**Background**
We build handling cells for mid-sized metalworking plants and sell them from a catalogue. Operators still lift welded frames of up to 22 kg between welding, grinding and washing stations. We need a six-axis industrial arm with a protective cover, a pedestal and a gripper. Our existing cabinet supplies it with 400 V three-phase drive power and 24 V.

**Goals**
- Carry 40 kg, gripper included, at a reach of 2.55 m from the turning axis to the wrist centre. Allow for a load centre 250 mm ahead of the tool flange and 100 mm to one side.
- Serve stations all round the pedestal, half a turn each way.
- Reach 175°/s on the three main axes, and 250, 250 and 360°/s on the wrist axes.
- Hold still when drive power is cut. One person must then be able to free any single joint.
- Keep the joint positions through a power cut.
- Let one person take the cover off for washing, without unbolting the arm.

**Constraints**
- Volume: 200 outfits a year.
- Parts cost: below €45,000 per outfit, without the cabinet.
- Mass: below 900 kg, for a one-tonne hoist.
- It stands on a concrete floor, on a space of 1.2 × 1.2 m. The shoulder axis must be 900 to 1,150 mm above the floor.
- Surroundings: 5 to 45 °C, grinding dust, oil mist and coolant splashes.
- Tool interface: ISO 9409-1-100-6-M10. Compressed air: 6 bar.
- The frames offer three places to hold. Two are 20 mm cross tubes, the farther one 179 mm ahead of the nearer and 46 mm higher. The third is an upright flat, 20 mm thick, 446 mm above the nearer tube and 275 mm behind it.

# The design

## What the load asks of each joint

The worst case is the arm stretched out level with the load centre 250 mm ahead of the flange. I estimate the lower arm at 65 kg, the elbow with its motors at 70 kg, the forearm at 35 kg and the wrist at 25 kg.

- Shoulder: 9.81 × (65×0.55 + 70×1.095 + 35×1.745 + 25×2.377 + 40×2.762) = 3,370 N m.
- Elbow: 9.81 × (35×0.65 + 25×1.282 + 40×1.667) = 1,190 N m.
- Axes 4 and 5: 40 × 9.81 × 0.398 = 156 N m, plus a little for the wrist itself.
- Axis 6: 40 × 9.81 × 0.1 = 39 N m.

## Reaching 2.55 m without a balancer

**1. A plain serial arm.** The shoulder sits 175 mm ahead of the turning axis. The lower arm is 1,095 mm long, and the wrist centre lies 1,270 mm along a forearm set 175 mm above the elbow axis. Reach is 175 + 1,095 + √(175² + 1,270²) = 2,552 mm. A balancer would allow a smaller shoulder motor. It would also add a swinging unit to cover and seal, and a bought reducer rated at 3,720 N m carries the load without it.

**2. Bought cycloidal reducers on axes 1 to 3.** Their own main bearings carry the links, so the links need no others.

| Axis | Motor, N m | Ratio | Rated at joint, N m | Static load, N m |
|---|---|---|---|---|
| 1 | 15 | 126 | 1,611 | none, axis upright |
| 2 | 27 | 162 | 3,718 | 3,370 |
| 3 | 11 | 141 | 1,318 | 1,190 |
| 4 | 3.4 | 60.7 | 186 | 156 |
| 5 | 3.4 | 67.1 | 205 | 156 |
| 6 | 3.4 | 44.3 | 136 | 39 |

These figures allow 85% efficiency on the main axes and 90% on the wrist. Peak torque is 2.5 times as high.

**3. The wrist motors sit behind the elbow.** Two of them at the wrist would move 7.6 kg forward by 1.5 m. That costs 112 N m of the elbow's 128 N m reserve. Instead, a tube and a shaft inside it run through the forearm to bevel gears. The price is coupling between axes 4, 5 and 6, which the controller must take out.

**4. Iron for stiffness, aluminium to save weight.** Every 10 kg at the elbow costs the shoulder 107 N m, so the elbow housing and wrist fork are A356. Base, frame, lower arm and forearm tube are ductile iron for stiffness. The lower arm is a hollow beam with 8 mm walls, 178 × 92 mm at its narrowest. The shoulder's full peak of 9,295 N m gives about 65 MPa there.

**5. Tighter bearing seats in aluminium.** The 140 mm spindle bearings get 0.04 mm of extra interference. Aluminium outgrows steel by that much over 26 K, which takes the seat from 20 to 46 °C. The basic 0.02 mm lasts to about 59 °C; whether the gear case stays below that is to be worked out.

## Half a turn each way, with the cables inside

**6. A hollow first axis.** The motor stands at the rear of the frame and drives a centre gear around a 75 mm cable tube. A loop outside would need about 570 mm of slack each way to follow the 364 mm turntable. The harness leaves the tube, loops over motor 2, follows the lower arm through three clamps and loops again at the elbow.

**7. A stop that moves.** A fixed pin would stop the arm short of half a turn. This 30 mm pin slides 40 mm each way in a slot, so the lug meets it just past 180°. At peak torque the pin takes 4,030 / 0.225 = 18 kN. It is tempered 42CrMo4 and can be replaced. Axes 2 and 3 stop on steel posts in rubber sleeves.

## Standing on a shop floor

**8. A welded pedestal.** It is 505 mm high with 30 mm pads on top, which puts the shoulder 1,030 mm above the floor. The floor plate is 960 mm square and 30 mm thick. Under the shoulder's peak torque and, with the arm upright, its thrust of 4,860 N at shoulder height, the two far anchors alone would take (9,295 + 4,860 × 1.03) / (2 × 0.84) = 8.5 kN each. There are eight M16 studs, whose hold in the buyer's concrete is to be confirmed. A 50 mm plate would add 131 kg and break the mass limit.

**9. Two sleeves locate the arm.** One base foot has a round bore. The other has a short slot, which takes up the scatter of the weldment. Six M16 screws clamp the base.

## Stopping, freeing and remembering

**10. A brake in every motor.** The shoulder brake holds 32 × 162 = 5,180 N m and the elbow brake 14 × 141 = 1,970 N m, both above the static load. The wrist brakes hold at least 4 × 44.3 = 177 N m, against 156. Six buttons on the connection box each release one brake from the cabinet's 24 V. A measurement board reads the resolvers, and a battery keeps its turn counts.

## Holding the frame in three places

**11. Three equal parallel grippers.** One upright unit has broad T jaws with phenolic pads for the flat. Two have lined V jaws for the tubes. At 680 N a finger and a friction of 0.2, six fingers hold 816 N against the frame's 216 N. Swung at full reach and 175°/s, the frame also pulls outward with 22 × 3.05² × 2.94 = 600 N, so its safe speed must still be worked out. The T jaws take 12 to 36 mm. The V jaws open to 28 mm, which clears a 20 mm tube.

## Keeping dust and coolant off

**12. Seals inside, cloth outside.** Lip seals and O-rings keep the oil in. The cover is six sections of 1 mm polyester, sewn into a body part and a wrist part. They wrap on and are held by hook-and-loop tabs on the links. A closure strip covers the wrist part's seam; the body part's closes with hook-and-loop tape sewn into its welt.

## Making 200 a year

- **Large housings:** sand cast and machined. Patterns suit this volume, and cores form the hollow links. The shapes need draft, with 3 mm of stock on most machined faces.
- **Gears:** turned, hobbed, case-hardened and ground 16MnCr5. Bevel gears are bought.
- **Shafts and pins:** mostly 42CrMo4, with ground bearing seats.
- **Pedestal:** sawn tube with plasma-cut and laser-cut plate, welded with the pads in a jig.
- **Lids, brackets and button guard:** laser-cut aluminium.
- **Cover:** polyester, cut and sewn.
- **Bought:** motors, reducers, bearings, seals, grippers, valves and connectors. One motor type serves all three wrist axes. Axis 6 could use a smaller one, but buying 600 alike a year helps the cost target.

## Assembly and service

1. Weld, paint, level and anchor the pedestal.
2. Join base, reducer 1 and frame. Draw the harness through the base, close it below and bolt it down, then add motor 1.
3. Fit reducer 2, its motor and the lower arm.
4. Build the upper arm aside. The intermediate shaft gets its wheel and ball bearing at the bench, then slides in.
5. Warm the wrist fork to 80 °C. This opens the tilt bearing seats by 0.14 mm, so the bearings enter without force.
6. Shift each wrist motor in its seat to set the play of its first gear pair.
7. Join the upper arm to the lower arm through the hub opening, then close it with a cap.
8. Run the harness up the arm, fill with oil, calibrate and test the brakes.
9. Fit the gripper, then the cover.

## Check against the brief

- **40 kg:** not shown yet. Static torque leaves about 10% in hand at shoulder and elbow, but the link masses are estimates to be weighed, what the motors give under the cover at 45 °C is to be worked out, and the tilting load on the reducers' main bearings is to be confirmed with their maker.
- **2.55 m reach:** met, 2,552 mm.
- **Half a turn each way:** met by the arm, ±180°. The cover hangs from the frame alone and turns with it: hooked to the base as well, it would lack the 570 mm of slack that a loop would need. Its hem is 810 mm above the floor, 27 mm over the stop pin and 70 mm over the connection box; how it turns and keeps splashes off is to be tested.
- **Speeds:** to be tested. At 175°/s motor 2 turns at about 4,700 rpm, which its maker must confirm. Lifting the stretched-out load that fast takes 3,370 × 3.05 / 0.85 = 12.1 kW from a 5 kW motor, so it can only be a short burst.
- **Holding:** met by calculation at rest. If power goes at full speed on the way down, the shoulder brake has 5,180 − 3,370 = 1,810 N m left, and the arm runs on by up to ½ × 657 × 3.05² / 1,810 = 1.7 rad, or 97°. It needs a stronger brake or braking by the drives, not yet worked out. Brake release and position memory are to be tested. Freeing any single joint is missed on axes 4 and 5: with the other brakes on, turning axis 4 by 90° also tilts axis 5 by about 11°, and tilting axis 5 by 90° also turns axis 6 by 60°. Only motors at the wrist would cure this, and with them the forearm and the elbow's reserve would have to be worked out anew. Will the buyer accept the coupling? The cover ends above the release buttons, so no hem has to be lifted to reach them. That bares them to a chance push, so a guard round them stands 7 mm higher than they do. Once freed, axis 2 or 3 lets the arm fall, so the release board frees them in short pulses, whose length is to be set by test.
- **Cover removal:** to be tested. Sewn shut, the body part couldn't come off the arm, so the edges of its seam lap and are held by the tape in the welt.
- **Mass:** met by estimate. The arm's 435 kg, the pedestal's 350 kg and 18 kg for gripper and cover make 803 kg.
- **Floor space and shoulder height:** met. From the front of the plate to the back of the power connector it takes about 1.00 m, and the shoulder axis is 1,030 mm up.
- **Tool interface:** met, with six M10 threads on a 100 mm circle and a 63 mm pilot.
- **Compressed air:** met. 6 bar on a 40 mm piston gives 754 N, and 680 N is counted on.
- **Holding places:** the jaw positions and openings match, but the way in is to be tested. The nearer tube can't pass the front clamp in a straight line, so it must come in from below.
- **Heat, dust and splashes:** to be tested. Metal on metal, the base's bottom cover and the arm caps would let coolant creep in, so they have gaskets of the same rubber as the box lid's. The motor cover still lacks one and needs it.
- **Cost:** not costed; the parts must be priced against €45,000 before release. Sand castings, bought reducers and the shared wrist motor serve it.

Weak spots I must still solve:

- Driving the shoulder into its stop at peak torque puts 53 kN on the arm's lug. That is about 390 MPa at its root, more than ductile iron will bear without yielding. The controller must stop the arm first. Since it can fail, the stops must also take the blow at full speed, which is missed. At the shoulder the masses above, 657 kg m² about the joint, bring ½ × 657 × 3.05² = 3.1 kJ, which the 6 mm rubber sleeves would turn into over 500 kN. So axes 1 to 3 need buffers that give way over some centimetres past the joints' ranges, with lugs, posts and pin to match, all still to be worked out.
- The cheek gears' play can't be adjusted. Two meshes with 0.2 mm each become about 2 mm at the load centre when the torque on axis 5 reverses. The buyer is to be asked whether that will do; if not, the gears must be paired for less play.
- The tool's lead and hose run outside the forearm. They limit axes 4 and 6 together to about half a turn each way. The controller's ranges, still ±400°, must be cut to match. A torn hose would drop the frame, so each gripper has a pilot-operated check valve in its closing port, which keeps the air in.
- Axes 4 to 6 have no hard stops. If the controller fails, axis 5 strikes the fork and the hose tears, so they need limits that don't depend on it.

The buffers for axes 1 to 3, the limits for axes 4 to 6, the shoulder's stronger braking and the motor cover's gasket aren't in the model that follows yet. They hold up its release, and so do the buyer's answers on axes 4 and 5.

design.py (build123d, millimetres) builds the pieces and their assembly, and ends with product, the parts list, where each made piece names the folder of its shop programs. Its other words: bodies: what moves as one, the first standing still; joins: how the copies of a body hold; joints: a tree, each at 0 in the pose drawn; stops: copies that meet at the end of a range; couples: gears, screws, belts and cables; cables: drawn only; order: each copy with the way it comes from, and how far; show: about six seconds of the product at work; stands: false if it is held, hung or bolted down; mounted: what a wall, door or bench holds; slings: cloth or cord fast to two bodies; yearly: how many are made in a year; spec: the ratings, loads, sizes and flows of such a product; drives: what moves each axis; tools: tool points with their payload. Part 1 of 5:

FILE: design.py
"""Six-axis industrial arm, 40 kg at 2.55 m, in a fabric cover, with its pedestal and its gripper."""
import functools
import math
from bisect import bisect
from collections import defaultdict, namedtuple
from contextlib import contextmanager
from itertools import accumulate

from build123d import *


# Machined features. side: where the tool comes from; level: the face's coordinate along that axis; spots and outlines lie on the
# other two axes, in the order x, y, z. An outline is the hull of circles (a, b, radius).
Flat = namedtuple("Flat", "side level outline stock open", defaults=[5, False])  # open: nothing else stands as high
Pocket = namedtuple("Pocket", "side level outline depth lead cored", defaults=[0, 0])  # lead: chamfer of a seat; cored: diameter as cast
Groove = namedtuple("Groove", "side level outline width depth")  # for an O-ring; outline: its middle line
Sunk = namedtuple("Sunk", "side level spots d depth")  # counterbores and spot faces
Undercut = namedtuple("Undercut", "side level spots d depth open_to")  # screw seats on the far side of a rim; open_to: the angle at which each runs out
Drilled = namedtuple("Drilled", "side level spots d depth")
Reamed = namedtuple("Reamed", "side level spots d depth")
Tapped = namedtuple("Tapped", "side level spots d depth pitch", defaults=[None])
EDGE = 0.5  # chamfer of turned edges and seats
# Round pieces stand along z, as steps (diameter, from, to). key: the parallel key that the bore takes
Turned = namedtuple("Turned", "outside inside cuts gear key edge", defaults=[(), (), None, None, EDGE])
Gear = namedtuple("Gear", "module teeth z0 z1")
Key = namedtuple("Key", "width height length in_shaft in_hub")
Bearing = namedtuple("Bearing", "kind bore outside width grams")
Motor = namedtuple("Motor", "square length pilot circle screw shaft shaft_length key torque watts brake grams")
Reducer = namedtuple("Reducer", "pilot inset flange thick body output screw case_circle output_circle count input ratio rated grams")
Bevel = namedtuple("Bevel", "module teeth mate width hub back bore key")  # back: from the apex to the hub's end


def polar(radius, angle, a=0, b=0):
    return a + radius * math.cos(math.radians(angle)), b + radius * math.sin(math.radians(angle))


def ring_of(count, d, a=0, b=0, start=None):
    return [polar(d / 2, (180 / count if start is None else start) + 360 * k / count, a, b) for k in range(count)]


def grid(across, along):
    return [(a, b) for a in across for b in along]


def disc(d, a=0, b=0):
    return [(a, b, d / 2)]


def panel(a0, a1, b0, b1, radius):
    return [(a, b, radius) for a, b in grid((a0 + radius, a1 - radius), (b0 + radius, b1 - radius))]


def grown(outline, by):
    return [(a, b, radius + by) for a, b, radius in outline]


def keyway(key, shaft, middle):
    run = (key.length - key.width) / 2
    return Pocket("+X", shaft / 2, [(0, middle - run, key.width / 2), (0, middle + run, key.width / 2)], key.in_shaft)


def centres(pinion, wheel):
    return pinion.module * (pinion.teeth + wheel.teeth) / 2


# ---- Axes
SHOULDER_X, SHOULDER_Z, LOWER_ARM, ELBOW_OFFSET, FOREARM, WRIST = 175, 495, 1095, 175, 1270, 135
POSE = (24, -1, 35, 0, -8, 0)
RANGES = ((-180, 180), (-90, 150), (-180, 75), (-400, 400), (-125, 120), (-400, 400))
SPEEDS = (175, 175, 175, 250, 250, 360)
PAYLOAD = 40

# ---- Shop sizes
STOCK, DRAFT = 3, 1.5  # on cast faces that are machined; degrees
PRESS, LIGHT_PRESS, SMALL_SEAT, TUBE_PRESS, PINION_PRESS, PIN_PRESS = 0.02, 0.012, 55, 0.09, 0.05, 0.04
PILOT_PLAY, BACKLASH, PAST_REAMER = 0.05, 0.1, 0.5
MESH_PLAY, END_PLAY = 0.4, 0.3  # a wrist motor is shifted in its seat to set the gears' play; a shaft between two bearings floats
CORD, THIN_CORD, SQUEEZED, GLAND = 2, 1.5, 0.78, 1.35  # O-rings; depth and width of their glands, in cords
GASKET, GASKET_SET, SHIM = 1, 0.8, 0.5  # shims are picked from 0.3 to 0.7 at assembly, to set a bearing pair's preload
PITCH = {3: 0.5, 4: 0.7, 5: 0.8, 6: 1, 8: 1.25, 10: 1.5, 12: 1.75, 16: 2}
CLEAR = {3: 3.4, 4: 4.5, 5: 5.5, 6: 6.6, 8: 9, 10: 11, 12: 13.5, 16: 17.5}
HEAD = {3: (5.5, 2.5), 4: (7, 3), 5: (8.5, 4), 6: (10, 5), 8: (13, 6), 10: (16, 8), 12: (18, 10), 16: (24, 14)}  # ISO 4762: head, key
TOOLING = 9  # holes by which castings and plates are screwed to the machine's table
PLUG, FINE, PLUG_FACE = 12, 1.5, 20  # DIN 908 oil plugs
STANDOFF_D, STANDOFF_L, BOX_LUG, MOTOR_LUG = 4.2, 10, 4, 10
WASHER_16, STOP_WASHER, BEVEL_WASHER, RETAINER, PLUG_RING = (17, 30, 3), (13, 37, 3), (10.5, 30, 2.5), (5.3, 15, 1.2), (12.2, 16, 1.5)  # bore, outside, thickness
KEY_4, KEY_5, KEY_6, KEY_8 = Key(4, 4, 16, 2.5, 1.8), Key(5, 5, 16, 3, 2.3), Key(6, 6, 25, 3.5, 2.8), Key(8, 7, 25, 4, 3.3)  # DIN 6885

# ---- Bought drive parts
MOTOR_1 = Motor(142, 295, 130, 165, 10, 24, 50, KEY_8, 15, 3800, 18, 16000)
MOTOR_2 = Motor(142, 330, 130, 165, 10, 24, 50, KEY_8, 27, 5000, 32, 21000)
MOTOR_3 = Motor(115, 250, 95, 115, 8, 19, 40, KEY_6, 11, 2600, 14, 10500)
WRIST_MOTOR = Motor(80, 172, 70, 90, 6, 22, 24, KEY_4, 3.4, 1000, 4, 3800)  # its hollow shaft takes the pinion
REDUCER_2 = Reducer(250, 50, 295, 28, 250, 222, 12, 272, 190, 16, 40, 162, 3720, 32000)
REDUCER_3 = Reducer(200, 22, 238, 25, 196, 170, 10, 218, 140, 12, 32, 141, 1600, 19000)
REDUCER_1 = Reducer(284, 23, 345, 25, 300, 260, 12, 318, 200, 12, 104, 34.86, 1960, 44000)  # hollow, with a centre gear
REDUCER_OUT, REDUCER_1_OUT, RECESS = 70, 75, 5  # from the case's seat to the output face; depth of the output's recess
CENTRE_BEARING = Bearing("deep groove ball bearing 6818", 90, 115, 13, 280)
SPINDLE_BEARING = Bearing("taper roller bearing 32018", 90, 140, 32, 1730)
TUBE_BEARING = Bearing("sealed deep groove ball bearing 6006-2RS", 30, 55, 13, 115)
SHAFT_BEARING = Bearing("deep groove ball bearing 6202", 15, 35, 11, 45)
GEAR_BEARING = Bearing("double row angular contact ball bearing 3204", 20, 47, 20.6, 160)
TILT_BEARING = Bearing("angular contact ball bearing 71816", 80, 100, 10, 150)
FLANGE_BEARING = Bearing("crossed roller bearing RB6013", 60, 90, 13, 300)
NEEDLE_BEARING = Bearing("sealed drawn cup needle bearing HK1514-RS", 15, 21, 14, 12)
CENTRE_SEAL, SPINDLE_SEAL, TILT_SEAL, FLANGE_SEAL = (75, 95, 10), (120, 150, 12), (80, 95, 8), (70, 90, 10)


def bore_for(bearing, aluminium=False):
    """Aluminium grows away from the ring when it is warm, so its seats are tighter."""
    return bearing.outside - (PRESS if bearing.outside > SMALL_SEAT else LIGHT_PRESS) - aluminium * round(0.0003 * bearing.outside, 2)


def sliding(bearing):
    """An H7 seat, which is pushed by hand over a standing outer ring."""
    return bearing.outside + LIGHT_PRESS


def tight(d):
    """A k5 shaft for a bearing or a gear with that bore."""
    return d + (PRESS if d > SMALL_SEAT else LIGHT_PRESS)


def shrunk(d):
    """The ground bore of a keyed gear, which is warmed and pressed onto a k5 shaft."""
    return d - (0.025 if d < 20 else 0.035)


def sealed_seat(side, level, d, depth, a=0, b=0, lead=EDGE, cored=0, gap=0):
    """A pilot's bore, with the gland of an O-ring round its mouth. gap: what stays open between the two faces."""
    deep = SQUEEZED * CORD - gap
    return [Pocket(side, level, disc(d + 2 * GLAND * CORD, a, b), deep, 0, cored),
            Pocket(side, level - deep * (1 if side[0] == "+" else -1), disc(d, a, b), depth - deep, lead, cored)]


def cord_groove(side, level, outline):
    return Groove(side, level, outline, 2, SQUEEZED * THIN_CORD)


def motor_spots(motor, a=0, b=0):
    return ring_of(4, motor.circle, a, b)


def motor_seat(motor, side, level, a=0, b=0, cored=0, play=PILOT_PLAY):
    return [*sealed_seat(side, level, motor.pilot + play, 5, a, b, EDGE, cored), Tapped(side, level, motor_spots(motor, a, b), motor.screw, 2 * motor.screw + 2)]


def oil_ports(side, level, spots, stock, depth=22):
    return [Sunk(side, level + stock * (1 if side[0] == "+" else -1), spots, PLUG_FACE, stock), Tapped(side, level, spots, PLUG, depth, FINE)]


# ---- Pedestal, about its own middle
PEDESTAL_X, TOP_L, TOP_W, TOP_Z, TOP_T, TOP_HOLE = 40, 540, 630, 505, 25, 200
FLOOR_T, FLOOR_HALF, FLOOR_ROUND, FLOOR_CUT = 30, 480, 375, 160
TOP_CUT, PLATE_EDGE = 8, 1.5  # the top plate's corners; chamfer of the plasma-cut edges
TUBE, TUBE_WALL, TUBE_ROUND, TOP_RAIL = 100, 5, 6, 120
LEG_L, SIDE_RAIL_L, CROSS_RAIL_L = TOP_Z - TOP_T - FLOOR_T, TOP_L - 2 * TUBE, TOP_W - 2 * TUBE
SIDE_RAIL_Z, CROSS_RAIL_Z = 240, 105
GUSSET_T, TALL_GUSSET, SHORT_GUSSET = 12, (90, 395, 14), (95, 190, 14)  # foot, height, top
ANCHORS = grid((-170, 170), (-420, 420)) + grid((410,), (-170, 170)) + grid((-360,), (-360, 360))
SPARE_HOLES, ANCHOR_HOLE, STUD_L = [(0, -420), (0, 420), (420, 0), (-420, 0)], 20, 80
LEVEL_PAD, LEVEL_PAD_HOLE, LEVEL_SPOTS = (90, 85, 15), 65, grid((-340, 340), (-280, 280))
LEVEL_PAD_CUTS = [Tapped("+Z", LEVEL_PAD[2], [(LEVEL_PAD_HOLE, 0)], 16, 20)]
PAD_T, FOOT_Y, FRONT_FOOT_X, REAR_FOOT_X, REAR_FOOT_STEP = 30, 226, 200, -130, 60
FRONT_PAD, REAR_PAD, SLEEVE_D, SLEEVE_IN_PAD = (70, 70), (110, 100), 25, 8
FRONT_PAD_CUTS = [Pocket("+Z", PAD_T, disc(SLEEVE_D), SLEEVE_IN_PAD, EDGE), Tapped("+Z", PAD_T, [(0, 0)], 16, PAD_T + 5)]
REAR_PAD_CUTS = [Tapped("+Z", PAD_T, grid((-REAR_FOOT_STEP / 2, REAR_FOOT_STEP / 2), (0,)), 16, PAD_T + 5)]
GUIDE_SLEEVE = Turned([(SLEEVE_D - 0.03, 0, 17)], [(CLEAR[16], 0, 17)])

# ---- Base, from its face on axis 1
FOOT_T, BASE_D, BASE_WALL, DECK_UNDER, DECK_SEAT, DECK_TOP = 28, 348, 12, 120, 140, 151
FRONT_FEET = grid((FRONT_FOOT_X,), (-FOOT_Y, FOOT_Y))
FEET = FRONT_FEET + grid((REAR_FOOT_X - REAR_FOOT_STEP / 2, REAR_FOOT_X + REAR_FOOT_STEP / 2), (-FOOT_Y, FOOT_Y))
TOP_TOOLING = Drilled("+Z", TOP_T, [(x - PEDESTAL_X, y) for x, y in FEET], TOOLING, TOP_T + 2)  # in the top plate, under the pads' threads
BOX_REAR, BOX_FRONT, BOX_HALF, BOX_TOP, LID_T, PANEL_T = -409, -190, 115, 198, 3, 4
STOP_X, STOP_D, STOP_TRAVEL, APRON_UNDER, APRON_TOP = 225, 30, 40, 141, 170
CABLE_TUBE_D = CENTRE_SEAL[0]
LID_SPOTS, PANEL_SPOTS = grid((-390, -300, -208), (-97, 97)), grid((-91, 91), (34, 103, 172))
CARRIER_1_SPOTS = ring_of(REDUCER_1.count, REDUCER_1.output_circle)
BOTTOM_T, BOTTOM_SPOTS = 2, [polar((BASE_D - BASE_WALL) / 2, way * angle) for angle in (20, 90, 140) for way in (-1, 1)] + grid((-290,), (-110, 110)) + grid((-404,), (-60, 60))
BOTTOM_OUTLINE = disc(BASE_D) + panel(BOX_REAR, BOX_FRONT, -BOX_HALF, BOX_HALF, 22)
DECK_RING, EARTH_AT, BASE_CLAMP_X, BASE_CLAMP_HALF = 85, (0, -68), -72, 47
BASE_CLAMP_SPOTS = grid((BASE_CLAMP_X,), (-BASE_CLAMP_HALF, BASE_CLAMP_HALF))
LID_OUTLINE, LID_OPENING = panel(BOX_REAR + 2, BOX_FRONT - 7, 8 - BOX_HALF, BOX_HALF - 8, 14), panel(-381, -219, -87, 87, 12)
PANEL_OUTLINE, PANEL_OPENING = panel(-100, 100, 24, 182, 6), panel(-81, 81, 36, 170, 11)
BASE_CUTS = [
    Flat("-Z", 0, panel(-420, 262, -265, 265, 20), open=True),
    Flat("-Z", DECK_UNDER, disc(236)),
    Pocket("-Z", 0, disc(SLEEVE_D, *FRONT_FEET[0]), 10, EDGE),
    Pocket("-Z", 0, [(FRONT_FOOT_X, FOOT_Y + run, SLEEVE_D / 2) for run in (-1, 1)], 10),  # a slot, which takes up the welded pedestal's scatter
    Drilled("-Z", 0, FEET, CLEAR[16], FOOT_T + 5), Tapped("-Z", 0, BOTTOM_SPOTS, 5, 13),
    Tapped("-Z", DECK_UNDER, BASE_CLAMP_SPOTS, 8, 13), Tapped("-Z", DECK_UNDER, [EARTH_AT], 6, 13),
    Flat("+Z", BOX_TOP, panel(-420, BOX_FRONT, -BOX_HALF, BOX_HALF, 10), open=True),
    Tapped("+Z", BOX_TOP, LID_SPOTS, 5, 12),
    Flat("+Z", APRON_TOP, panel(170, 262, -82, 82, 11)),
    Pocket("+Z", APRON_TOP, [(STOP_X, y, STOP_D / 2 + 0.05) for y in (-STOP_TRAVEL, STOP_TRAVEL)], APRON_TOP - APRON_UNDER + 1),
    Pocket("+Z", DECK_TOP, disc(REDUCER_1.output + PILOT_PLAY), DECK_TOP - DECK_SEAT, 1, 66),
    Pocket("+Z", DECK_SEAT, disc(DECK_RING + 2 * CORD), SQUEEZED * CORD, 0, 66),
    Pocket("+Z", DECK_SEAT - SQUEEZED * CORD, disc(CABLE_TUBE_D - TUBE_PRESS), DECK_SEAT - DECK_UNDER, 1, 66),
    Drilled("+Z", DECK_SEAT, CARRIER_1_SPOTS, CLEAR[12], 25),
    Sunk("+Z", FOOT_T + 4, FEET, 34, 4),
    Flat("-X", BOX_REAR, panel(-BOX_HALF - 5, BOX_HALF + 5, -5, BOX_TOP + 8, 5), 9, True),
    Pocket("-X", BOX_REAR, PANEL_OPENING, 20),
    Tapped("-X", BOX_REAR, PANEL_SPOTS, 5, 18)]
CABLE_TUBE = Turned([(CABLE_TUBE_D, DECK_UNDER, 302)], [(CABLE_TUBE_D - 6, DECK_UNDER, 302)])
STOP_PIN = Turned([(STOP_D, APRON_UNDER - 1, APRON_TOP), (44, APRON_TOP, APRON_TOP + 6), (STOP_D, APRON_TOP + 6, 248)],
                  cuts=[Tapped("-Z", APRON_UNDER - 1, [(0, 0)], 12, 22)])
POWER_AT, POWER_WINDOW, SOCKET_THREAD = (-48, 103), (36, 86), 20
POWER_SPOTS = grid((POWER_AT[0] - 16, POWER_AT[0] + 16), (POWER_AT[1] - 51.5, POWER_AT[1] + 51.5))  # housing size 16B
SOCKETS, AIR_INLET = [(-3, 62), (-3, 104)], (-3, 146)
BRAKE_BOARD, BRAKE_BOARD_AT, BUTTON_THREAD = (60, 120), (48, 103), 8
BRAKE_BOARD_SPOTS, BUTTON_SPOTS = grid((-25, 25), (-55, 55)), [(0, 16 * k - 40) for k in range(6)]
GUARD, GUARD_OPENING, GUARD_H, GUARD_SPOTS = panel(-18, 18, -67, 67, 6), panel(-12, 12, -52, 52, 6), 16, grid((0,), (-60, 60))  # the buttons are 9 high
GUARD_CUTS = [Sunk("+Z", GUARD_H, GUARD_SPOTS, 8, GUARD_H - 5), Drilled("+Z", GUARD_H, GUARD_SPOTS, CLEAR[4], GUARD_H + 1)]
MEASURING_BOARD, MEASURING_BOARD_X, BATTERY_X, BATTERY_HALF = (100, 150), -322, -246, 62
RESOLVER_PLUGS, LINK_PLUG, BATTERY_PLUG, BRAKE_PLUG = grid((-36, 36), (-40, 0, 40)), (0, 64), (0, -64), (-20, 0)  # on their boards
MEASURING_BOARD_SPOTS, BOARD_T, BOARD_HOLE = grid((-45, 45), (-70, 70)), 1.6, 3.2
BATTERY, BATTERY_SPOTS, BUTTON_PINS, PIN_HOLE = (-20, 20, -55, 55, 36), grid((0,), (-BATTERY_HALF, BATTERY_HALF)), (-1.27, 1.27), 1
LID_STANDOFFS = [(MEASURING_BOARD_X + x, y) for x, y in MEASURING_BOARD_SPOTS] + grid((BATTERY_X,), (-BATTERY_HALF, BATTERY_HALF))
PANEL_STANDOFFS, PANEL_BUTTONS, PANEL_GUARD = ([(BRAKE_BOARD_AT[0] + y, BRAKE_BOARD_AT[1] + z) for y, z in spots] for spots in (BRAKE_BOARD_SPOTS, BUTTON_SPOTS, GUARD_SPOTS))
LID_CUTS = [Reamed("+Z", LID_T, LID_STANDOFFS, STANDOFF_D, LID_T + 3)]
PANEL_CUTS = [Tapped("+Z", PANEL_T, POWER_SPOTS + PANEL_GUARD, 4, 7), Tapped("+Z", PANEL_T, SOCKETS, SOCKET_THREAD, 8, FINE), Tapped("+Z", PANEL_T, [AIR_INLET], PLUG, 8, FINE),
              Tapped("+Z", PANEL_T, PANEL_BUTTONS, BUTTON_THREAD, 7, 1), Reamed("+Z", PANEL_T, PANEL_STANDOFFS, STANDOFF_D, PANEL_T + 3)]

# ---- Frame, from the base's face on axis 1
FRAME_SEAT, FRAME_D, CHAMBER_D, CHAMBER_TOP, FRAME_DECK = DECK_SEAT + REDUCER_1_OUT, 364, 266, 276, 292
CENTRE_GEAR, PINION_1_TEETH = Gear(2, 116, 252, 272), Gear(2, 32, 250, 273)
MOTOR_1_X, MOTOR_1_Z = -centres(PINION_1_TEETH, CENTRE_GEAR), 325
PINION_1 = Turned([(68, 250, 273), (40, 273, 316)], [(MOTOR_1.shaft - PINION_PRESS, 250, 316)], gear=PINION_1_TEETH, key=KEY_8)
CASE_Y, SHOULDER_D, MOTOR_2_Y = -120, 342, 30  # the cases of reducers 2 and 3 sit at CASE_Y
LUG_D, DAMPER_D, LUG_2_RADIUS, LUG_3_RADIUS, LUG_3_ANGLE = 34, 44, 175, 165, 225
POST_PILOT, POST_FOOT, POST_D, POST_L = 25, 6, 32, 47  # the steel post in each rubber damper takes the blow; its screw only holds it down
STOP_POST = Turned([(POST_PILOT - PILOT_PLAY, -POST_FOOT, 0), (DAMPER_D, 0, POST_FOOT), (POST_D, POST_FOOT, POST_L)], (),
                   [Drilled("+Z", POST_L, [(0, 0)], CLEAR[12], POST_L + POST_FOOT + 1)])


def post_seats(spots):
    return [Sunk("-Y", CASE_Y - 4, spots, 52, 4), *(Pocket("-Y", CASE_Y, disc(POST_PILOT, *spot), POST_FOOT + 1) for spot in spots),
            Tapped("-Y", CASE_Y + POST_FOOT + 1, spots, 12, 27)]


DAMPERS_2 = [polar(LUG_2_RADIUS, 90 - angle, SHOULDER_X, SHOULDER_Z) for angle in (RANGES[1][0] - 14.5, RANGES[1][1] + 14.5)]
CASE_1_SPOTS, CASE_2_SPOTS = ring_of(16, REDUCER_1.case_circle), ring_of(REDUCER_2.count, REDUCER_2.case_circle, SHOULDER_X, SHOULDER_Z)
LIFTING_EYE, PORT_2_Y = (105, 676), 12
FRAME_PORTS_1, FRAME_PORTS_2 = grid((-60,), (-100, 100)), grid((SHOULDER_X,), (SHOULDER_Z - 105, SHOULDER_Z + 105))
FRAME_TOOLING = [Drilled("+Z", 256, CASE_1_SPOTS[3:6:2] + CASE_1_SPOTS[10:13:2], 12 - PITCH[12], 48), Drilled("+Y", 20, grid((-230, -210), (237,)), TOOLING, 42)]
FRAME_CUTS = [
    *FRAME_TOOLING,
    Flat("-Z", FRAME_SEAT, disc(FRAME_D + 8) + disc(110, MOTOR_1_X), 8, True),
    *sealed_seat("-Z", FRAME_SEAT, REDUCER_1.pilot + PILOT_PLAY, REDUCER_1.inset + 2, lead=1, cored=CHAMBER_D),
    Pocket("-Z", CHAMBER_TOP, disc(bore_for(CENTRE_BEARING)), CENTRE_BEARING.width, EDGE, 82),
    Pocket("-Z", CHAMBER_TOP + CENTRE_BEARING.width, disc(CENTRE_SEAL[1]), CENTRE_SEAL[2], EDGE, 82),
    Tapped("-Z", FRAME_SEAT, CASE_1_SPOTS, 12, 24),
    Flat("+Z", MOTOR_1_Z, panel(MOTOR_1_X - 82, MOTOR_1_X + 82, -80, 80, 11), 7),
    *motor_seat(MOTOR_1, "+Z", MOTOR_1_Z, MOTOR_1_X, cored=76),
    *oil_ports("+Z", FRAME_DECK - 1, FRAME_PORTS_1, 5, 19),
    Flat("-Y", CASE_Y, disc(SHOULDER_D + 2, SHOULDER_X, SHOULDER_Z)),
    *post_seats(DAMPERS_2),
    *sealed_seat("-Y", CASE_Y, REDUCER_2.pilot + PILOT_PLAY, 38, SHOULDER_X, SHOULDER_Z, 1, 242),
    Tapped("-Y", CASE_Y, CASE_2_SPOTS, 12, 25),
    Flat("+Y", MOTOR_2_Y, panel(SHOULDER_X - 80, SHOULDER_X + 80, SHOULDER_Z - 80, SHOULDER_Z + 80, 11)),
    *motor_seat(MOTOR_2, "+Y", MOTOR_2_Y, SHOULDER_X, SHOULDER_Z, 60),
    *oil_ports("+Y", PORT_2_Y, FRAME_PORTS_2, 3, 20),
    Drilled("+Y", 14, [LIFTING_EYE], 22, 42)]

# ---- Lower arm, from axis 2
ARM_SEAT = CASE_Y - REDUCER_OUT
ARM_IN, ARM_OUT, ARM_PARTING, ARM_WALL, HUB_FLOOR = ARM_SEAT + RECESS, -292, -238, 8, ARM_SEAT - 22
HUB_D, HEAD_D, ARM_OPENING, CAP_D, CAP_T = 296, 284, 216, 256, 2
# Sections of the beam and of the room in it: z, from x, to x, from y, to y
BEAM = [(60, -118, 118, -284, -192), (200, -124, 114, -287, -190), (400, -132, 90, -287, -192), (620, -136, 56, -286, -196),
        (800, -132, 46, -286, -194), (930, -122, 58, -286, -192), (1040, -106, 88, -284, -192)]
BEAM_ROOM = [(100, -82, 82, -275, -218), *((z, x0 + ARM_WALL, x1 - ARM_WALL, y0 + ARM_WALL, y1 - ARM_WALL) for z, x0, x1, y0, y1 in BEAM[1:5]),
             (910, -114, 46, -278, -202), (1005, -76, 56, -275, -218)]
LUGS, LUG_END = [(0, LUG_2_RADIUS), polar(LUG_3_RADIUS, LUG_3_ANGLE, 0, LOWER_ARM)], -150
CLAMPS, CLAMP_HALF = [(-22, 370), (-36, 560), (-42, 750)], 34
CLAMP_SPOTS = [(x + side * CLAMP_HALF, z) for x, z in CLAMPS for side in (-1, 1)]
CARRIER_2_SPOTS, CARRIER_3_SPOTS = ring_of(REDUCER_2.count, REDUCER_2.output_circle), ring_of(REDUCER_3.count, REDUCER_3.output_circle, 0, LOWER_ARM)
CAP_SPOTS = ring_of(6, 238)
ARM_CAP_SPOTS = [(x, z + level) for level in (0, LOWER_ARM) for x, z in CAP_SPOTS]
ARM_TOOLING = [Drilled("+Y", -186, grid((-80, 40), (230, 290)) + grid((-90, 5), (830, 890)), TOOLING, 105)]
ARM_CUTS = [
    *ARM_TOOLING,
    Flat("+Y", ARM_IN, disc(HUB_D + 2)), Flat("+Y", ARM_IN, disc(HEAD_D + 2, 0, LOWER_ARM)),
    Pocket("+Y", ARM_IN, disc(REDUCER_2.output + PILOT_PLAY), RECESS, 1, 120), Pocket("+Y", ARM_IN, disc(REDUCER_3.output + PILOT_PLAY, 0, LOWER_ARM), RECESS, 1, 90),
    Drilled("+Y", ARM_SEAT, CARRIER_2_SPOTS, CLEAR[12], 28), Drilled("+Y", ARM_SEAT, CARRIER_3_SPOTS, CLEAR[10], 28),
    Sunk("+Y", ARM_IN + 4, CLAMP_SPOTS, 34, 4), Tapped("+Y", ARM_IN, CLAMP_SPOTS, 8, 22),
    Flat("-Y", ARM_OUT, disc(HUB_D + 2), open=True), Flat("-Y", ARM_OUT, disc(HEAD_D + 2, 0, LOWER_ARM), open=True),
    Sunk("-Y", HUB_FLOOR - 4, CARRIER_2_SPOTS + CARRIER_3_SPOTS, 20, 4),
    Tapped("-Y", ARM_OUT, ARM_CAP_SPOTS, 5, 15)]

# ---- Elbow, from axis 3, x along the forearm
ELBOW_D, NOSE_D, NOSE_END, MOTOR_3_Y, PORT_3_Y = 248, 176, 266, 12, 1
GEAR_CASE_REAR, GEAR_CASE_FRONT, MOTOR_PLATE_T = -125, -22, 25
MOTOR_FACE = GEAR_CASE_REAR - MOTOR_PLATE_T
SHORT_TEETH, LONG_TEETH, MIDDLE_TEETH = Gear(1, 17, -113, -85), Gear(1, 17, -85, -71), Gear(1.5, 17, -52, -23)
FIRST_TEETH, WHEEL_4_TEETH = Gear(1, 145, -112, -100), Gear(1.5, 121, -50, -25)
WHEEL_5_TEETH, WHEEL_6_TEETH = Gear(1, 135, -83, -71), Gear(1, 119, -98, -86)
AXIS_4, MIDDLE = (0, ELBOW_OFFSET), (centres(MIDDLE_TEETH, WHEEL_4_TEETH), ELBOW_OFFSET)
WRIST_MOTORS = [polar(centres(SHORT_TEETH, FIRST_TEETH), 127, *MIDDLE), polar(centres(LONG_TEETH, WHEEL_5_TEETH), 135, *AXIS_4),
                polar(centres(SHORT_TEETH, WHEEL_6_TEETH), 225, *AXIS_4)]
GEAR_ROOM = [(*AXIS_4, 96), (*MIDDLE, 78)]
PLATE_SPOTS = [polar(106, angle, *AXIS_4) for angle in (90, 158, 205, 245, 280)] + [polar(87, angle, *MIDDLE) for angle in (-50, 0, 50)]
PLATE_DOWELS = [polar(106, 180, *AXIS_4), polar(87, 25, *MIDDLE)]
DOWEL_LINE = math.degrees(math.atan2(PLATE_DOWELS[1][1] - PLATE_DOWELS[0][1], PLATE_DOWELS[1][0] - PLATE_DOWELS[0][0]))
PLATE_PORTS = [polar(58, angle, *MIDDLE) for angle in (-90, 20)]
REAR_BEARING_X, FRONT_BEARING_X, MIDDLE_COLLAR = -18, 208, -20
ABUTMENT_D, REAR_RING_END = 130, 26  # bore of the spindle bearings' shoulders; where the rear bearing's ring ends
REAR_SHOULDER_X, REAR_CORED = REAR_BEARING_X + SPINDLE_BEARING.width, ABUTMENT_D - 2 * STOCK  # the rear ring is cast thick enough to feed the walls that join it
NEEDLE_X = MIDDLE_COLLAR + END_PLAY  # the needle bearing of the intermediate shaft
DAMPERS_3 = [polar(LUG_3_RADIUS, LUG_3_ANGLE + angle) for angle in (RANGES[2][0] - 15.5, RANGES[2][1] + 15.5)]
CASE_3_SPOTS, ELBOW_PORTS = ring_of(REDUCER_3.count, REDUCER_3.case_circle), [polar(98, angle) for angle in (-90, 0)]
SHELF_Z, SHELF_RIBS, SHELF_HALF = 332, (-108, -34), 60
SHELF_SPOTS = grid(SHELF_RIBS, (-SHELF_HALF, SHELF_HALF))
ELBOW_TOOLING = [Drilled("+Y", 76, [(SHELF_RIBS[1], 298)], 11, 152), Drilled("+Y", 6, [(148, 44), (135, 20)], TOOLING, 18),
                 Drilled("+X", -18, grid((-44, -22, 0, 22, 44), (316,)), TOOLING, 106)]
ELBOW_CUTS = [
    *ELBOW_TOOLING,
    Flat("-Y", CASE_Y, disc(ELBOW_D + 2)),
    *post_seats(DAMPERS_3),
    *sealed_seat("-Y", CASE_Y, REDUCER_3.pilot + PILOT_PLAY, REDUCER_3.inset + 2, lead=1, cored=192),
    Tapped("-Y", CASE_Y, CASE_3_SPOTS, 10, 22.5),
    Flat("+Y", MOTOR_3_Y, panel(-63, 63, -63, 63, 11)),
    *motor_seat(MOTOR_3, "+Y", MOTOR_3_Y, cored=44),
    *oil_ports("+Y", PORT_3_Y, ELBOW_PORTS, 4),
    Flat("-X", GEAR_CASE_REAR, grown(GEAR_ROOM, 24), 9, True),
    Pocket("-X", GEAR_CASE_FRONT, disc(bore_for(SPINDLE_BEARING, True), *AXIS_4), REAR_SHOULDER_X - GEAR_CASE_FRONT, 1, REAR_CORED),
    Pocket("-X", REAR_SHOULDER_X, disc(ABUTMENT_D, *AXIS_4), REAR_RING_END + 1 - REAR_SHOULDER_X, cored=REAR_CORED),
    Pocket("-X", GEAR_CASE_FRONT, disc(bore_for(NEEDLE_BEARING, True), *MIDDLE), NEEDLE_X + NEEDLE_BEARING.width - GEAR_CASE_FRONT, EDGE),
    Tapped("-X", GEAR_CASE_REAR, PLATE_SPOTS, 8, 17), Reamed("-X", GEAR_CASE_REAR, PLATE_DOWELS, 8, 10),
    Flat("+X", NOSE_END, disc(NOSE_D + 4, *AXIS_4), 7, True),
    Pocket("+X", NOSE_END, disc(SPINDLE_SEAL[1], *AXIS_4), 14, 1, ABUTMENT_D),
    Pocket("+X", NOSE_END - 14, disc(bore_for(SPINDLE_BEARING, True), *AXIS_4), NOSE_END - 14 - FRONT_BEARING_X, 1, ABUTMENT_D),
    Flat("+Z", SHELF_Z, panel(-128, -14, -78, 78, 5), 6, True),
    Tapped("+Z", SHELF_Z, SHELF_SPOTS, 8, 18)]
MOTOR_COVER, COVER_DEPTH, COVER_WALL, COVER_RIM, COVER_RIM_T = [(-60, 235, 56), (-60, 120, 56), (*MIDDLE, 80), (70, 245, 56)], 186, 5, 14, 8
COVER_CORNERS, COVER_ANGLES, COVER_SEAT_T, COVER_SEAT_D = (0, 1, 2, 2, 3), (135, 225, -75, -20, 80), 6, 40  # the rim is milled to this under each screw's head
COVER_SPOTS = [polar(MOTOR_COVER[k][2] + 8, angle, *MOTOR_COVER[k][:2]) for k, angle in zip(COVER_CORNERS, COVER_ANGLES)]
COVER_SEATS = [polar(COVER_SEAT_D / 2 - CLEAR[5], angle, *spot) for spot, angle in zip(COVER_SPOTS, COVER_ANGLES)]
CABLE_NOTCH, NOTCH_L, GEAR_CASE_CORD = [(34, 68, 22), (25, 112, 22)], 50, grown(GEAR_ROOM, 2.5)
MOTOR_COVER_CUTS = [
    Flat("+X", MOTOR_FACE, grown(MOTOR_COVER, COVER_RIM + 2), open=True), Pocket("+X", MOTOR_FACE, CABLE_NOTCH, NOTCH_L),
    Undercut("+X", MOTOR_FACE - COVER_SEAT_T, COVER_SEATS, COVER_SEAT_D, 6, COVER_ANGLES), Drilled("+X", MOTOR_FACE, COVER_SPOTS, CLEAR[5], COVER_RIM_T + 2)]
MOTOR_PLATE_CUTS = [
    *(Pocket("+X", GEAR_CASE_REAR, disc(d, *at), SHAFT_BEARING.width, EDGE) for d, at in ((bore_for(SHAFT_BEARING, True), AXIS_4), (sliding(SHAFT_BEARING), MIDDLE))),
    *(Pocket("+X", GEAR_CASE_REAR - SHAFT_BEARING.width, disc(28, *at), 2) for at in (AXIS_4, MIDDLE)),
    Pocket("+X", GEAR_CASE_REAR, disc(8.02, *PLATE_DOWELS[0]), 12),
    Pocket("+X", GEAR_CASE_REAR, [(*polar(run, DOWEL_LINE, *PLATE_DOWELS[1]), 4.01) for run in (-0.5, 0.5)], 12),  # a slot, which only clocks the plate
    *(cut for at in WRIST_MOTORS for cut in motor_seat(WRIST_MOTOR, "-X", MOTOR_FACE, *at, play=MESH_PLAY)),
    cord_groove("+X", GEAR_CASE_REAR, GEAR_CASE_CORD),
    Drilled("-X", MOTOR_FACE + 5, WRIST_MOTORS, 25, MOTOR_PLATE_T - 4),
    Sunk("-X", MOTOR_FACE, PLATE_SPOTS, 14, 9), Drilled("-X", MOTOR_FACE, PLATE_SPOTS, CLEAR[8], MOTOR_PLATE_T + 1),
    Tapped("-X", MOTOR_FACE, COVER_SPOTS, 5, 12), Tapped("-X", MOTOR_FACE, PLATE_PORTS, PLUG, MOTOR_PLATE_T + 4, FINE)]
USER_BOX = (-258, -20, -48, 48, 74)  # from x, to x, from y, to y, height

# ---- Gears and shafts of the upper arm: z is the forearm's x
PINION_SHANK = 12
SHORT_PINION = Turned([(PINION_SHANK, MOTOR_FACE, GEAR_CASE_REAR - 1), (14, GEAR_CASE_REAR - 1, -113), (19, -113, -85)], (), [keyway(KEY_4, PINION_SHANK, -138)], SHORT_TEETH)
LONG_PINION = Turned([SHORT_PINION.outside[0], (14, GEAR_CASE_REAR - 1, -85), (19, -85, -71)], (), SHORT_PINION.cuts, LONG_TEETH)
MIDDLE_SHAFT = Turned([(tight(15), -136, GEAR_CASE_REAR), (tight(17), GEAR_CASE_REAR, -92), (21, -92, -52), (28.5, -52, -23), (20, -23, MIDDLE_COLLAR),
                       (NEEDLE_BEARING.bore, MIDDLE_COLLAR, -7)], (), [keyway(KEY_5, tight(17), -102)], MIDDLE_TEETH)  # the needles run on its hardened front end
FIRST_WHEEL = Turned([(147, -112, -100), (34, -100, -92)], [(shrunk(17), -112, -92)], [Drilled("-Z", -112, ring_of(6, 88), 25, 13)], FIRST_TEETH, KEY_5)
WHEEL_6 = Turned([(24, GEAR_CASE_REAR, -120), (30, -120, -98), (121, -98, -86)], [(15, GEAR_CASE_REAR, -86)],
                 [Drilled("+Z", -86, ring_of(6, 72), 25, 13)], WHEEL_6_TEETH, KEY_5)
WHEEL_5 = Turned([(137, -83, -71), (46, -71, -55), (39, -55, -50)], [(shrunk(30), -83, -50)], [Drilled("-Z", -83, ring_of(6, 88), 25, 13)], WHEEL_5_TEETH, KEY_5)
SPINDLE_BORE, SPINDLE_REAR, WHEEL_4_SPOTS = 50, REAR_BEARING_X - SHIM, ring_of(8, 73)
WHEEL_4 = Turned([(184.5, -50, -25), (104, -25, SPINDLE_REAR), (SPINDLE_BORE - PILOT_PLAY, SPINDLE_REAR, -13)], [(bore_for(TUBE_BEARING), -50, -37), (42, -37, -13)],
                 [Sunk("-Z", -50, WHEEL_4_SPOTS, 14, 9), Drilled("-Z", -50, WHEEL_4_SPOTS, CLEAR[8], 33), Drilled("-Z", -50, ring_of(8, 138, start=0), 25, 26)], WHEEL_4_TEETH)
TUBE_FLANGE_D, TUBE_PILOT, TUBE_REAR, TUBE_FRONT, FLANGE_T = 196, 110, 290, 980, 18
TUBE_REAR_SPOTS, TUBE_FRONT_SPOTS, WRIST_FLANGE_D, WRIST_PILOT = ring_of(12, 174), ring_of(10, 150), 170, 130
SPINDLE = Turned([(tight(SPINDLE_BEARING.bore), SPINDLE_REAR, 240), (SPINDLE_SEAL[0], 240, 270), (TUBE_FLANGE_D, 270, TUBE_REAR), (TUBE_PILOT - PILOT_PLAY, TUBE_REAR, TUBE_REAR + 5)],
                 [(SPINDLE_BORE, SPINDLE_REAR, -10)], [Tapped("-Z", SPINDLE_REAR, WHEEL_4_SPOTS, 8, 20), Tapped("+Z", TUBE_REAR, TUBE_REAR_SPOTS, 10, 24)])
SPINDLE_RELIEF = [(tight(90) / 2, 16), (44, 20), (44, FRONT_BEARING_X - 6), (tight(90) / 2, FRONT_BEARING_X - 2)]  # between the bearing seats: radius, z
SPINDLE_ROOM = [(44, REAR_BEARING_X - 40, 14), (66, 30, 225), (80, 250, TUBE_REAR + 45)]  # as cored: diameter, from, to
FOREARM_TUBE, FOREARM_WALL = [(148, TUBE_REAR + FLANGE_T), (148, 320), (112, 800), (112, TUBE_FRONT - FLANGE_T)], 7
TUBE_BEARING_X, SPIGOT_L, O_RING = 975, 8, (125, 3)
REAR_FLANGE, FRONT_FLANGE = [(TUBE_FLANGE_D, TUBE_REAR, TUBE_REAR + FLANGE_T)], [(WRIST_FLANGE_D, TUBE_FRONT - FLANGE_T, TUBE_FRONT), (WRIST_PILOT - PILOT_PLAY, TUBE_FRONT, TUBE_FRONT + SPIGOT_L)]
O_RING_GROOVE = (O_RING[0] + 0.2, TUBE_FRONT + 2, TUBE_FRONT + 6)
FOREARM_CUTS = [*sealed_seat("-Z", TUBE_REAR, TUBE_PILOT, 6, cored=104), Pocket("+Z", TUBE_FRONT + SPIGOT_L, disc(bore_for(TUBE_BEARING)), TUBE_BEARING.width, EDGE, 46),
                Drilled("-Z", TUBE_REAR, TUBE_REAR_SPOTS, CLEAR[10], FLANGE_T + 1), Drilled("+Z", TUBE_FRONT, TUBE_FRONT_SPOTS, CLEAR[8], FLANGE_T + 1)]

# ---- Wrist, from its centre
CHEEK_PINION_TEETH, IDLER_TEETH, CHEEK_WHEEL_TEETH = Gear(2, 18, 86, 106), Gear(2, 48, 86.5, 105.5), Gear(2, 76, 87, 105)
IDLER_X = -centres(IDLER_TEETH, CHEEK_WHEEL_TEETH)
CROSS_X = IDLER_X - centres(CHEEK_PINION_TEETH, IDLER_TEETH)
TILT_HALF, CHEEK_IN, CHEEK_FLOOR, CHEEK_OUT, CHEEK_COVER_T, THROAT_D = 62, 64.5, 84, 109, 4, 152
CHEEK_ROOM = [(0, 0, 80), (IDLER_X, 0, 53), (CROSS_X, 0, 28)]
CHEEK, CHEEK_CORD, PIN_DEPTH = grown(CHEEK_ROOM, 14), grown(CHEEK_ROOM, 2.2), 30
RETAINER_SPOTS = [polar(28.5, angle, CROSS_X) for angle in (-65, 65)]  # two washers hold each cross shaft's bearing against the bevel gear's thrust
CHEEK_SPOTS = [polar(87, angle) for angle in (-90, -30, 30, 90)] + [polar(60, angle, IDLER_X) for angle in (-107, 107)] + [polar(35, angle, CROSS_X) for angle in (-140, 140)]
FORK_REAR, GEAR_SEAT, WRIST_PORTS, WRIST_PORT_Y = TUBE_FRONT - FOREARM, CHEEK_FLOOR - GEAR_BEARING.width, [(CROSS_X - 55, 0)], 72
FORK_TOOLING = [Drilled(side, way * (CHEEK_OUT + 2 * STOCK), CHEEK_SPOTS[:4], 5 - PITCH[5], 52) for side, way in (("+Y", 1), ("-Y", -1))]
FORK_CUTS = [
    *FORK_TOOLING,
    Flat("-X", FORK_REAR, disc(WRIST_FLANGE_D + 4), 7, True),
    Pocket("-X", FORK_REAR, disc(WRIST_PILOT + PILOT_PLAY), 14, 1, 124), Tapped("-X", FORK_REAR, TUBE_FRONT_SPOTS, 8, 19),
    *(cut for side, way in (("+Y", 1), ("-Y", -1)) for cut in (
        Flat(side, way * CHEEK_OUT, grown(CHEEK, 2), 7, True),
        Pocket(side, way * CHEEK_OUT, CHEEK_ROOM, CHEEK_OUT - CHEEK_FLOOR),
        cord_groove(side, way * CHEEK_OUT, CHEEK_CORD),
        Pocket(side, way * CHEEK_FLOOR, disc(bore_for(TILT_BEARING, True)), TILT_BEARING.width, EDGE),
        Pocket(side, way * (CHEEK_FLOOR - TILT_BEARING.width), disc(TILT_SEAL[1]), 11, EDGE),
        Pocket(side, way * CHEEK_FLOOR, disc(bore_for(GEAR_BEARING, True), CROSS_X), GEAR_BEARING.width, EDGE),
        Pocket(side, way * GEAR_SEAT, disc(40, CROSS_X), 15),
        Pocket(side, way * CHEEK_FLOOR, disc(GEAR_BEARING.bore, IDLER_X), PIN_DEPTH + 1, EDGE),
        Tapped(side, way * CHEEK_OUT, CHEEK_SPOTS, 5, 12), Tapped(side, way * CHEEK_FLOOR, RETAINER_SPOTS, 5, 13),
        *oil_ports(side, way * WRIST_PORT_Y, WRIST_PORTS, 10, 26)))]
BEVEL_PINION_5, BEVEL_WHEEL_5 = Bevel(2, 30, 60, 17, 44, FOREARM + CROSS_X - TUBE_BEARING_X - TUBE_BEARING.width, 30, KEY_5), Bevel(2, 60, 30, 17, 34, GEAR_SEAT, 20, KEY_6)
MITRE_PINION, MITRE_WHEEL = Bevel(2.5, 20, 20, 11, 30, 41, 15, KEY_5), Bevel(2.5, 20, 20, 11, 34, GEAR_SEAT, 20, KEY_6)
FLANGE_BEARING_X = 48
ROLL_PINION, ROLL_BEVEL = Bevel(3, 18, 27, 15, 34, GEAR_SEAT, 20, KEY_6), Bevel(3, 27, 18, 15, 66, FLANGE_BEARING_X, 25, KEY_8)
TUBE_END, SHAFT_END = FOREARM + CROSS_X - 45, FOREARM + CROSS_X - 19
DRIVE_TUBE = Turned([(tight(30), WHEEL_5_TEETH.z0, -37), (31, -37, TUBE_BEARING_X), (tight(30), TUBE_BEARING_X, TUBE_END)],
                    [(20, WHEEL_5_TEETH.z0, TUBE_END - NEEDLE_BEARING.width), (bore_for(NEEDLE_BEARING), TUBE_END - NEEDLE_BEARING.width, TUBE_END)],
                    [keyway(KEY_5, tight(30), z) for z in (-68, 1005)], edge=0.3)
DRIVE_SHAFT = Turned([(tight(15), GEAR_CASE_REAR - SHAFT_BEARING.width, WHEEL_6_TEETH.z1), (16, WHEEL_6_TEETH.z1, TUBE_END - 20), (NEEDLE_BEARING.bore, TUBE_END - 20, SHAFT_END)], (),
                     [keyway(KEY_5, tight(15), -104), keyway(KEY_5, NEEDLE_BEARING.bore, SHAFT_END - 11)], edge=0.3)  # the needles run on its hardened front end
CHEEK_PINION = Turned([(tight(20), 30, CHEEK_FLOOR), (27, CHEEK_FLOOR, 86), (40, 86, 106)], (), [keyway(KEY_6, tight(20), 45)], CHEEK_PINION_TEETH)
IDLER = Turned([(100, IDLER_TEETH.z0, IDLER_TEETH.z1)], [(bore_for(GEAR_BEARING), IDLER_TEETH.z0, IDLER_TEETH.z1)], (), IDLER_TEETH)
IDLER_SEAT = CHEEK_FLOOR + 1.7
IDLER_PIN = Turned([(20 + PIN_PRESS, CHEEK_FLOOR - PIN_DEPTH, CHEEK_FLOOR), (27, CHEEK_FLOOR, IDLER_SEAT), (tight(20), IDLER_SEAT, CHEEK_OUT - 0.5)])
TRUNNION_PILOT, TRUNNION_SPOTS, TRUNNION_SCREWS_AT = 52, ring_of(10, 65), 79
TRUNNION_STEPS = [(TRUNNION_PILOT - PILOT_PLAY, TILT_HALF - 4, TILT_HALF), (tight(TILT_BEARING.bore), TILT_HALF, CHEEK_FLOOR)]
LIGHTENING = Drilled("+Z", CHEEK_WHEEL_TEETH.z1, ring_of(8, 114), 20, 19)


def trunnion_holes(top):
    return [Sunk("+Z", top, TRUNNION_SPOTS, 11, top - TRUNNION_SCREWS_AT), Drilled("+Z", TRUNNION_SCREWS_AT, TRUNNION_SPOTS, CLEAR[6], TRUNNION_SCREWS_AT - TILT_HALF + 1)]


TILT_WHEEL = Turned([*TRUNNION_STEPS, (86, CHEEK_FLOOR, 87), (156, 87, 105)], [(40, TILT_HALF - 4, 105)], [*trunnion_holes(105), LIGHTENING], CHEEK_WHEEL_TEETH)
TRUNNION = Turned([TRUNNION_STEPS[0], (tight(TILT_BEARING.bore), TILT_HALF, CHEEK_FLOOR + SHIM), (86, CHEEK_FLOOR + SHIM, 86.5)],
                  [(bore_for(GEAR_BEARING), TILT_HALF - 4, CHEEK_FLOOR), (41, CHEEK_FLOOR, 86.5)], trunnion_holes(86.5))  # its lip takes the roll pinion's thrust
ROLL_WHEEL = Turned([(tight(20), 29, CHEEK_FLOOR), (27, CHEEK_FLOOR, 88), (156, 88, 105)], (),  # the inner holes let the trunnion's screws through
                    [keyway(KEY_6, tight(20), 46), Drilled("+Z", 105, TRUNNION_SPOTS, 13, 18), Drilled("+Z", 105, ring_of(10, 108, start=0), 20, 18)], CHEEK_WHEEL_TEETH._replace(z0=88))
BARREL_D, SNOUT_D, SNOUT_END, CAP_END, CAP_SCREWS_AT = 104, 120, 68, 114, 86
SNOUT_SPOTS, TRUNNION_RING, CAP_GAP = ring_of(8, 105), 74, 0.2  # the gap lets the nose cap clamp the flange bearing
TILT_CUTS = [
    Flat("+X", SNOUT_END, disc(SNOUT_D + 4), 6, True),
    *sealed_seat("+X", SNOUT_END, bore_for(FLANGE_BEARING), SNOUT_END - FLANGE_BEARING_X, cored=80, gap=CAP_GAP), Pocket("+X", FLANGE_BEARING_X, disc(86), 8, 0, 80),
    Tapped("+X", SNOUT_END, SNOUT_SPOTS, 6, 14),
    *(cut for side, way in (("+Y", 1), ("-Y", -1)) for cut in (
        Flat(side, way * TILT_HALF, disc(BARREL_D + 4), 6, True), Pocket(side, way * TILT_HALF, disc(TRUNNION_PILOT), 18, EDGE),
        cord_groove(side, way * TILT_HALF, disc(TRUNNION_RING + THIN_CORD)), Tapped(side, way * TILT_HALF, TRUNNION_SPOTS, 6, 20)))]
FLANGE_SEAT, OUTPUT_PILOT, OUTPUT_SPOTS, BEVEL_SEAT = 105, 26, ring_of(6, 45), 21
BEARING_END = FLANGE_BEARING_X + FLANGE_BEARING.width
NOSE_CAP = Turned([(FLANGE_BEARING.outside - PILOT_PLAY, BEARING_END, SNOUT_END + CAP_GAP), (SNOUT_D, SNOUT_END + CAP_GAP, CAP_END)], [(80, BEARING_END, 92), (FLANGE_SEAL[1], 92, CAP_END)],
                  [Sunk("+Z", CAP_END, SNOUT_SPOTS, 11, CAP_END - CAP_SCREWS_AT), Drilled("+Z", CAP_SCREWS_AT, SNOUT_SPOTS, CLEAR[6], CAP_SCREWS_AT - SNOUT_END + 1)])
OUTPUT_SHAFT = Turned([(tight(25), BEVEL_SEAT + 0.5, FLANGE_BEARING_X + 0.5), (tight(FLANGE_BEARING.bore), FLANGE_BEARING_X + 0.5, BEARING_END), (FLANGE_SEAL[0], BEARING_END, FLANGE_SEAT),
                       (OUTPUT_PILOT - PILOT_PLAY, FLANGE_SEAT, FLANGE_SEAT + 5)], (),
                      [keyway(KEY_8, tight(25), 34.5), Tapped("-Z", BEVEL_SEAT + 0.5, [(0, 0)], 10, 20), Tapped("+Z", FLANGE_SEAT, OUTPUT_SPOTS, 8, 19)])
# ISO 9409-1-100-6-M10
TOOL_D, TOOL_BORE, TOOL_BORE_DEPTH, TOOL_T, TOOL_SPOTS, TOOL_DOWEL = 125, 63, 8, 18, ring_of(6, 100, start=0), [(0, 50)]
FLANGE_SCREWS_AT = WRIST - TOOL_BORE_DEPTH - 8.5
TOOL_FLANGE = Turned([(FLANGE_SEAL[0], FLANGE_SEAT, WRIST - TOOL_T), (TOOL_D, WRIST - TOOL_T, WRIST)],
                     [(OUTPUT_PILOT, FLANGE_SEAT, WRIST - TOOL_BORE_DEPTH), (TOOL_BORE, WRIST - TOOL_BORE_DEPTH, WRIST)],
                     [Sunk("+Z", WRIST - TOOL_BORE_DEPTH, OUTPUT_SPOTS, 14, 8.5), Drilled("+Z", FLANGE_SCREWS_AT, OUTPUT_SPOTS, CLEAR[8], 15),
                      Tapped("+Z", WRIST, TOOL_SPOTS, 10, TOOL_T + 4), Reamed("+Z", WRIST, TOOL_DOWEL, 8, 10)])

# ---- What the cover is hooked to
TAB_W, TAB_L, TAB_T = 25, 40, 1.5

# ---- Gripper, from the flange's face, x along the tool
ADAPTER_T, CARRIER_T = 18, 20
CARRIER_FRONT = ADAPTER_T + CARRIER_T
ADAPTER = Turned([(TOOL_BORE - PILOT_PLAY, -6, 0), (TOOL_D, 0, ADAPTER_T), (40 - PILOT_PLAY, ADAPTER_T, ADAPTER_T + 5)], [(25, -6, ADAPTER_T + 5)],
                 [Drilled("-Z", 0, TOOL_SPOTS, CLEAR[10], ADAPTER_T + 1), Reamed("-Z", 0, TOOL_DOWEL, 8.02, 12)])
HAND, HAND_SPOTS, FINGER_TOP, FINGER_OUT, FINGER_SPOTS = (50, 76, 70), grid((-26, 26), (14, 40)), 104, 26, grid((0,), (80, 96))  # parallel gripper: thick, wide, long
FINGER_CLOSE, FINGER_OPEN = 8, 4
POST_Z, CLAMP_HANDS = 76, [(186, -190), (365, -144)]  # where the three grippers begin
SPINE, SPINE_END, SPINE_SPOTS = (28, -100, -56), 402, grid((-16, 16), (-90, -72))  # half width, from z, to z
FIN = [(CARRIER_FRONT + 2, SPINE[2]), (367, SPINE[2]), (367, -16), (298, 8), (148, 8), (148, 82), (104, 82), (104, 8), (CARRIER_FRONT + 2, 8)]
FIN_T, FIN_SPOTS, JUNCTION_SPOTS, IO_SPOTS = 12, grid((70, 210, 340), (0,)), [(92, -30), (158, -10)], grid((126,), (36, 72))
BRACKET_T, BRACKET_TOPS, BRACKET_Z = 12, (150, 292), -78
BRACKET_SPOTS = [grid((x - 18, x + 18), (BRACKET_Z,)) for x in BRACKET_TOPS]
SENSOR_SPOTS, VALVE_SPOTS, CARRIER_HALF = grid((-14, 14), (-78,)), grid((ADAPTER_T + CARRIER_T / 2,), (-64, -24)), 65
CARRIER = panel(-CARRIER_HALF, CARRIER_HALF, -112, 130, 6)
POST_SPOTS = [(y, POST_Z + z) for y, z in HAND_SPOTS]
CARRIER_CUTS = [Pocket("-X", ADAPTER_T, disc(40), CARRIER_T + 1, EDGE), Drilled("-X", ADAPTER_T, SPINE_SPOTS, CLEAR[8], CARRIER_T + 1), Drilled("-X", ADAPTER_T, POST_SPOTS, CLEAR[6], CARRIER_T + 1),
                Sunk("+X", CARRIER_FRONT, TOOL_SPOTS, 18, 10), Drilled("+X", CARRIER_FRONT, TOOL_SPOTS, CLEAR[10], CARRIER_T + 1), Tapped("-Y", -CARRIER_HALF, VALVE_SPOTS, 5, 11)]
SPINE_CUTS = [Tapped("-X", CARRIER_FRONT, SPINE_SPOTS, 8, 18), Tapped("+X", SPINE_END, SENSOR_SPOTS, 5, 12), Tapped("-Y", -SPINE[0], BRACKET_SPOTS[0] + BRACKET_SPOTS[1], 8, 16),
              Drilled("-Z", SPINE[1], FIN_SPOTS, CLEAR[6], SPINE[2] - SPINE[1] + 1)]
FIN_CUTS = [Tapped("-Z", SPINE[2], FIN_SPOTS, 6, 14), Tapped("-Y", -FIN_T / 2, JUNCTION_SPOTS + IO_SPOTS, 5, FIN_T + 2)]
JAW_T, JAW_STEM, JAW_BAR, JAW_PAD_T = 10, (30, 72), (116, 168, 192), 12  # stem: width, from z; bar: length, from z, to z
JAW_PAD_SPOTS = grid((-44, 0, 44), ((JAW_BAR[1] + JAW_BAR[2]) / 2,))
T_JAW_CUTS = [Sunk("+Y", FINGER_OUT + JAW_T, FINGER_SPOTS + JAW_PAD_SPOTS, 10, 5), Drilled("+Y", FINGER_OUT + JAW_T, FINGER_SPOTS + JAW_PAD_SPOTS, CLEAR[5], JAW_T + 1)]
JAW_PAD_CUTS = [Tapped("+Y", FINGER_OUT, JAW_PAD_SPOTS, 5, JAW_PAD_T + 2)]
CLAMP_JAW, CLAMP_JAW_W = [(FINGER_OUT, 72), (FINGER_OUT + 10, 72), (FINGER_OUT + 10, 140), (FINGER_OUT, 172), (10, 172), (10, 164), (18, 152), (10, 140), (10, 132), (FINGER_OUT, 116)], 20
CLAMP_LINING = [*CLAMP_JAW[5:8], (10, 143.6), (15.6, 152), (10, 160.4)]
CLAMP_JAW_CUTS = [Drilled("+Y", FINGER_OUT + 10, FINGER_SPOTS, CLEAR[5], 11)]
JUNCTION_BOX, IO_BLOCK, SENSOR_BLOCK, PENDANT_AT = (84, 166, -24, 16, 44), (112, 143, 30, 80, 30), (-25, 25, -98, -28, 43), (144, -10, -294)

# The cover's stations, of which the first five lie under the hem and carry no cloth: x, z and tilt of the station's front edge, then seven corners that the cloth runs over,
# the seam's first, each as (distance behind that edge, y, rounding). In the frame's coordinates
CLOTH, CLOSURE, GATHER = 1, 2, 5
CLOTH_TOLERANCE = 0.14  # cloth is modelled to this, not to the microns of machined faces
STATIONS = [
    (350, -15, 0, (229, -371, 30), (66, -179, 120), (4, 184, 24), (414, 362, 70), (687, 325, 50), (810, 36, 60), (664, -200, 50)),
    (326, 30, 0, (201, -379, 35), (34, -175, 110), (0, 180, 50), (405, 356, 80), (730, 346, 50), (839, 77, 40), (629, -189, 70)),
    (336, 90, 0, (211, -364, 40), (22, -135, 130), (0, 149, 80), (388, 328, 90), (761, 354, 45), (872, 92, 35), (603, -149, 90)),
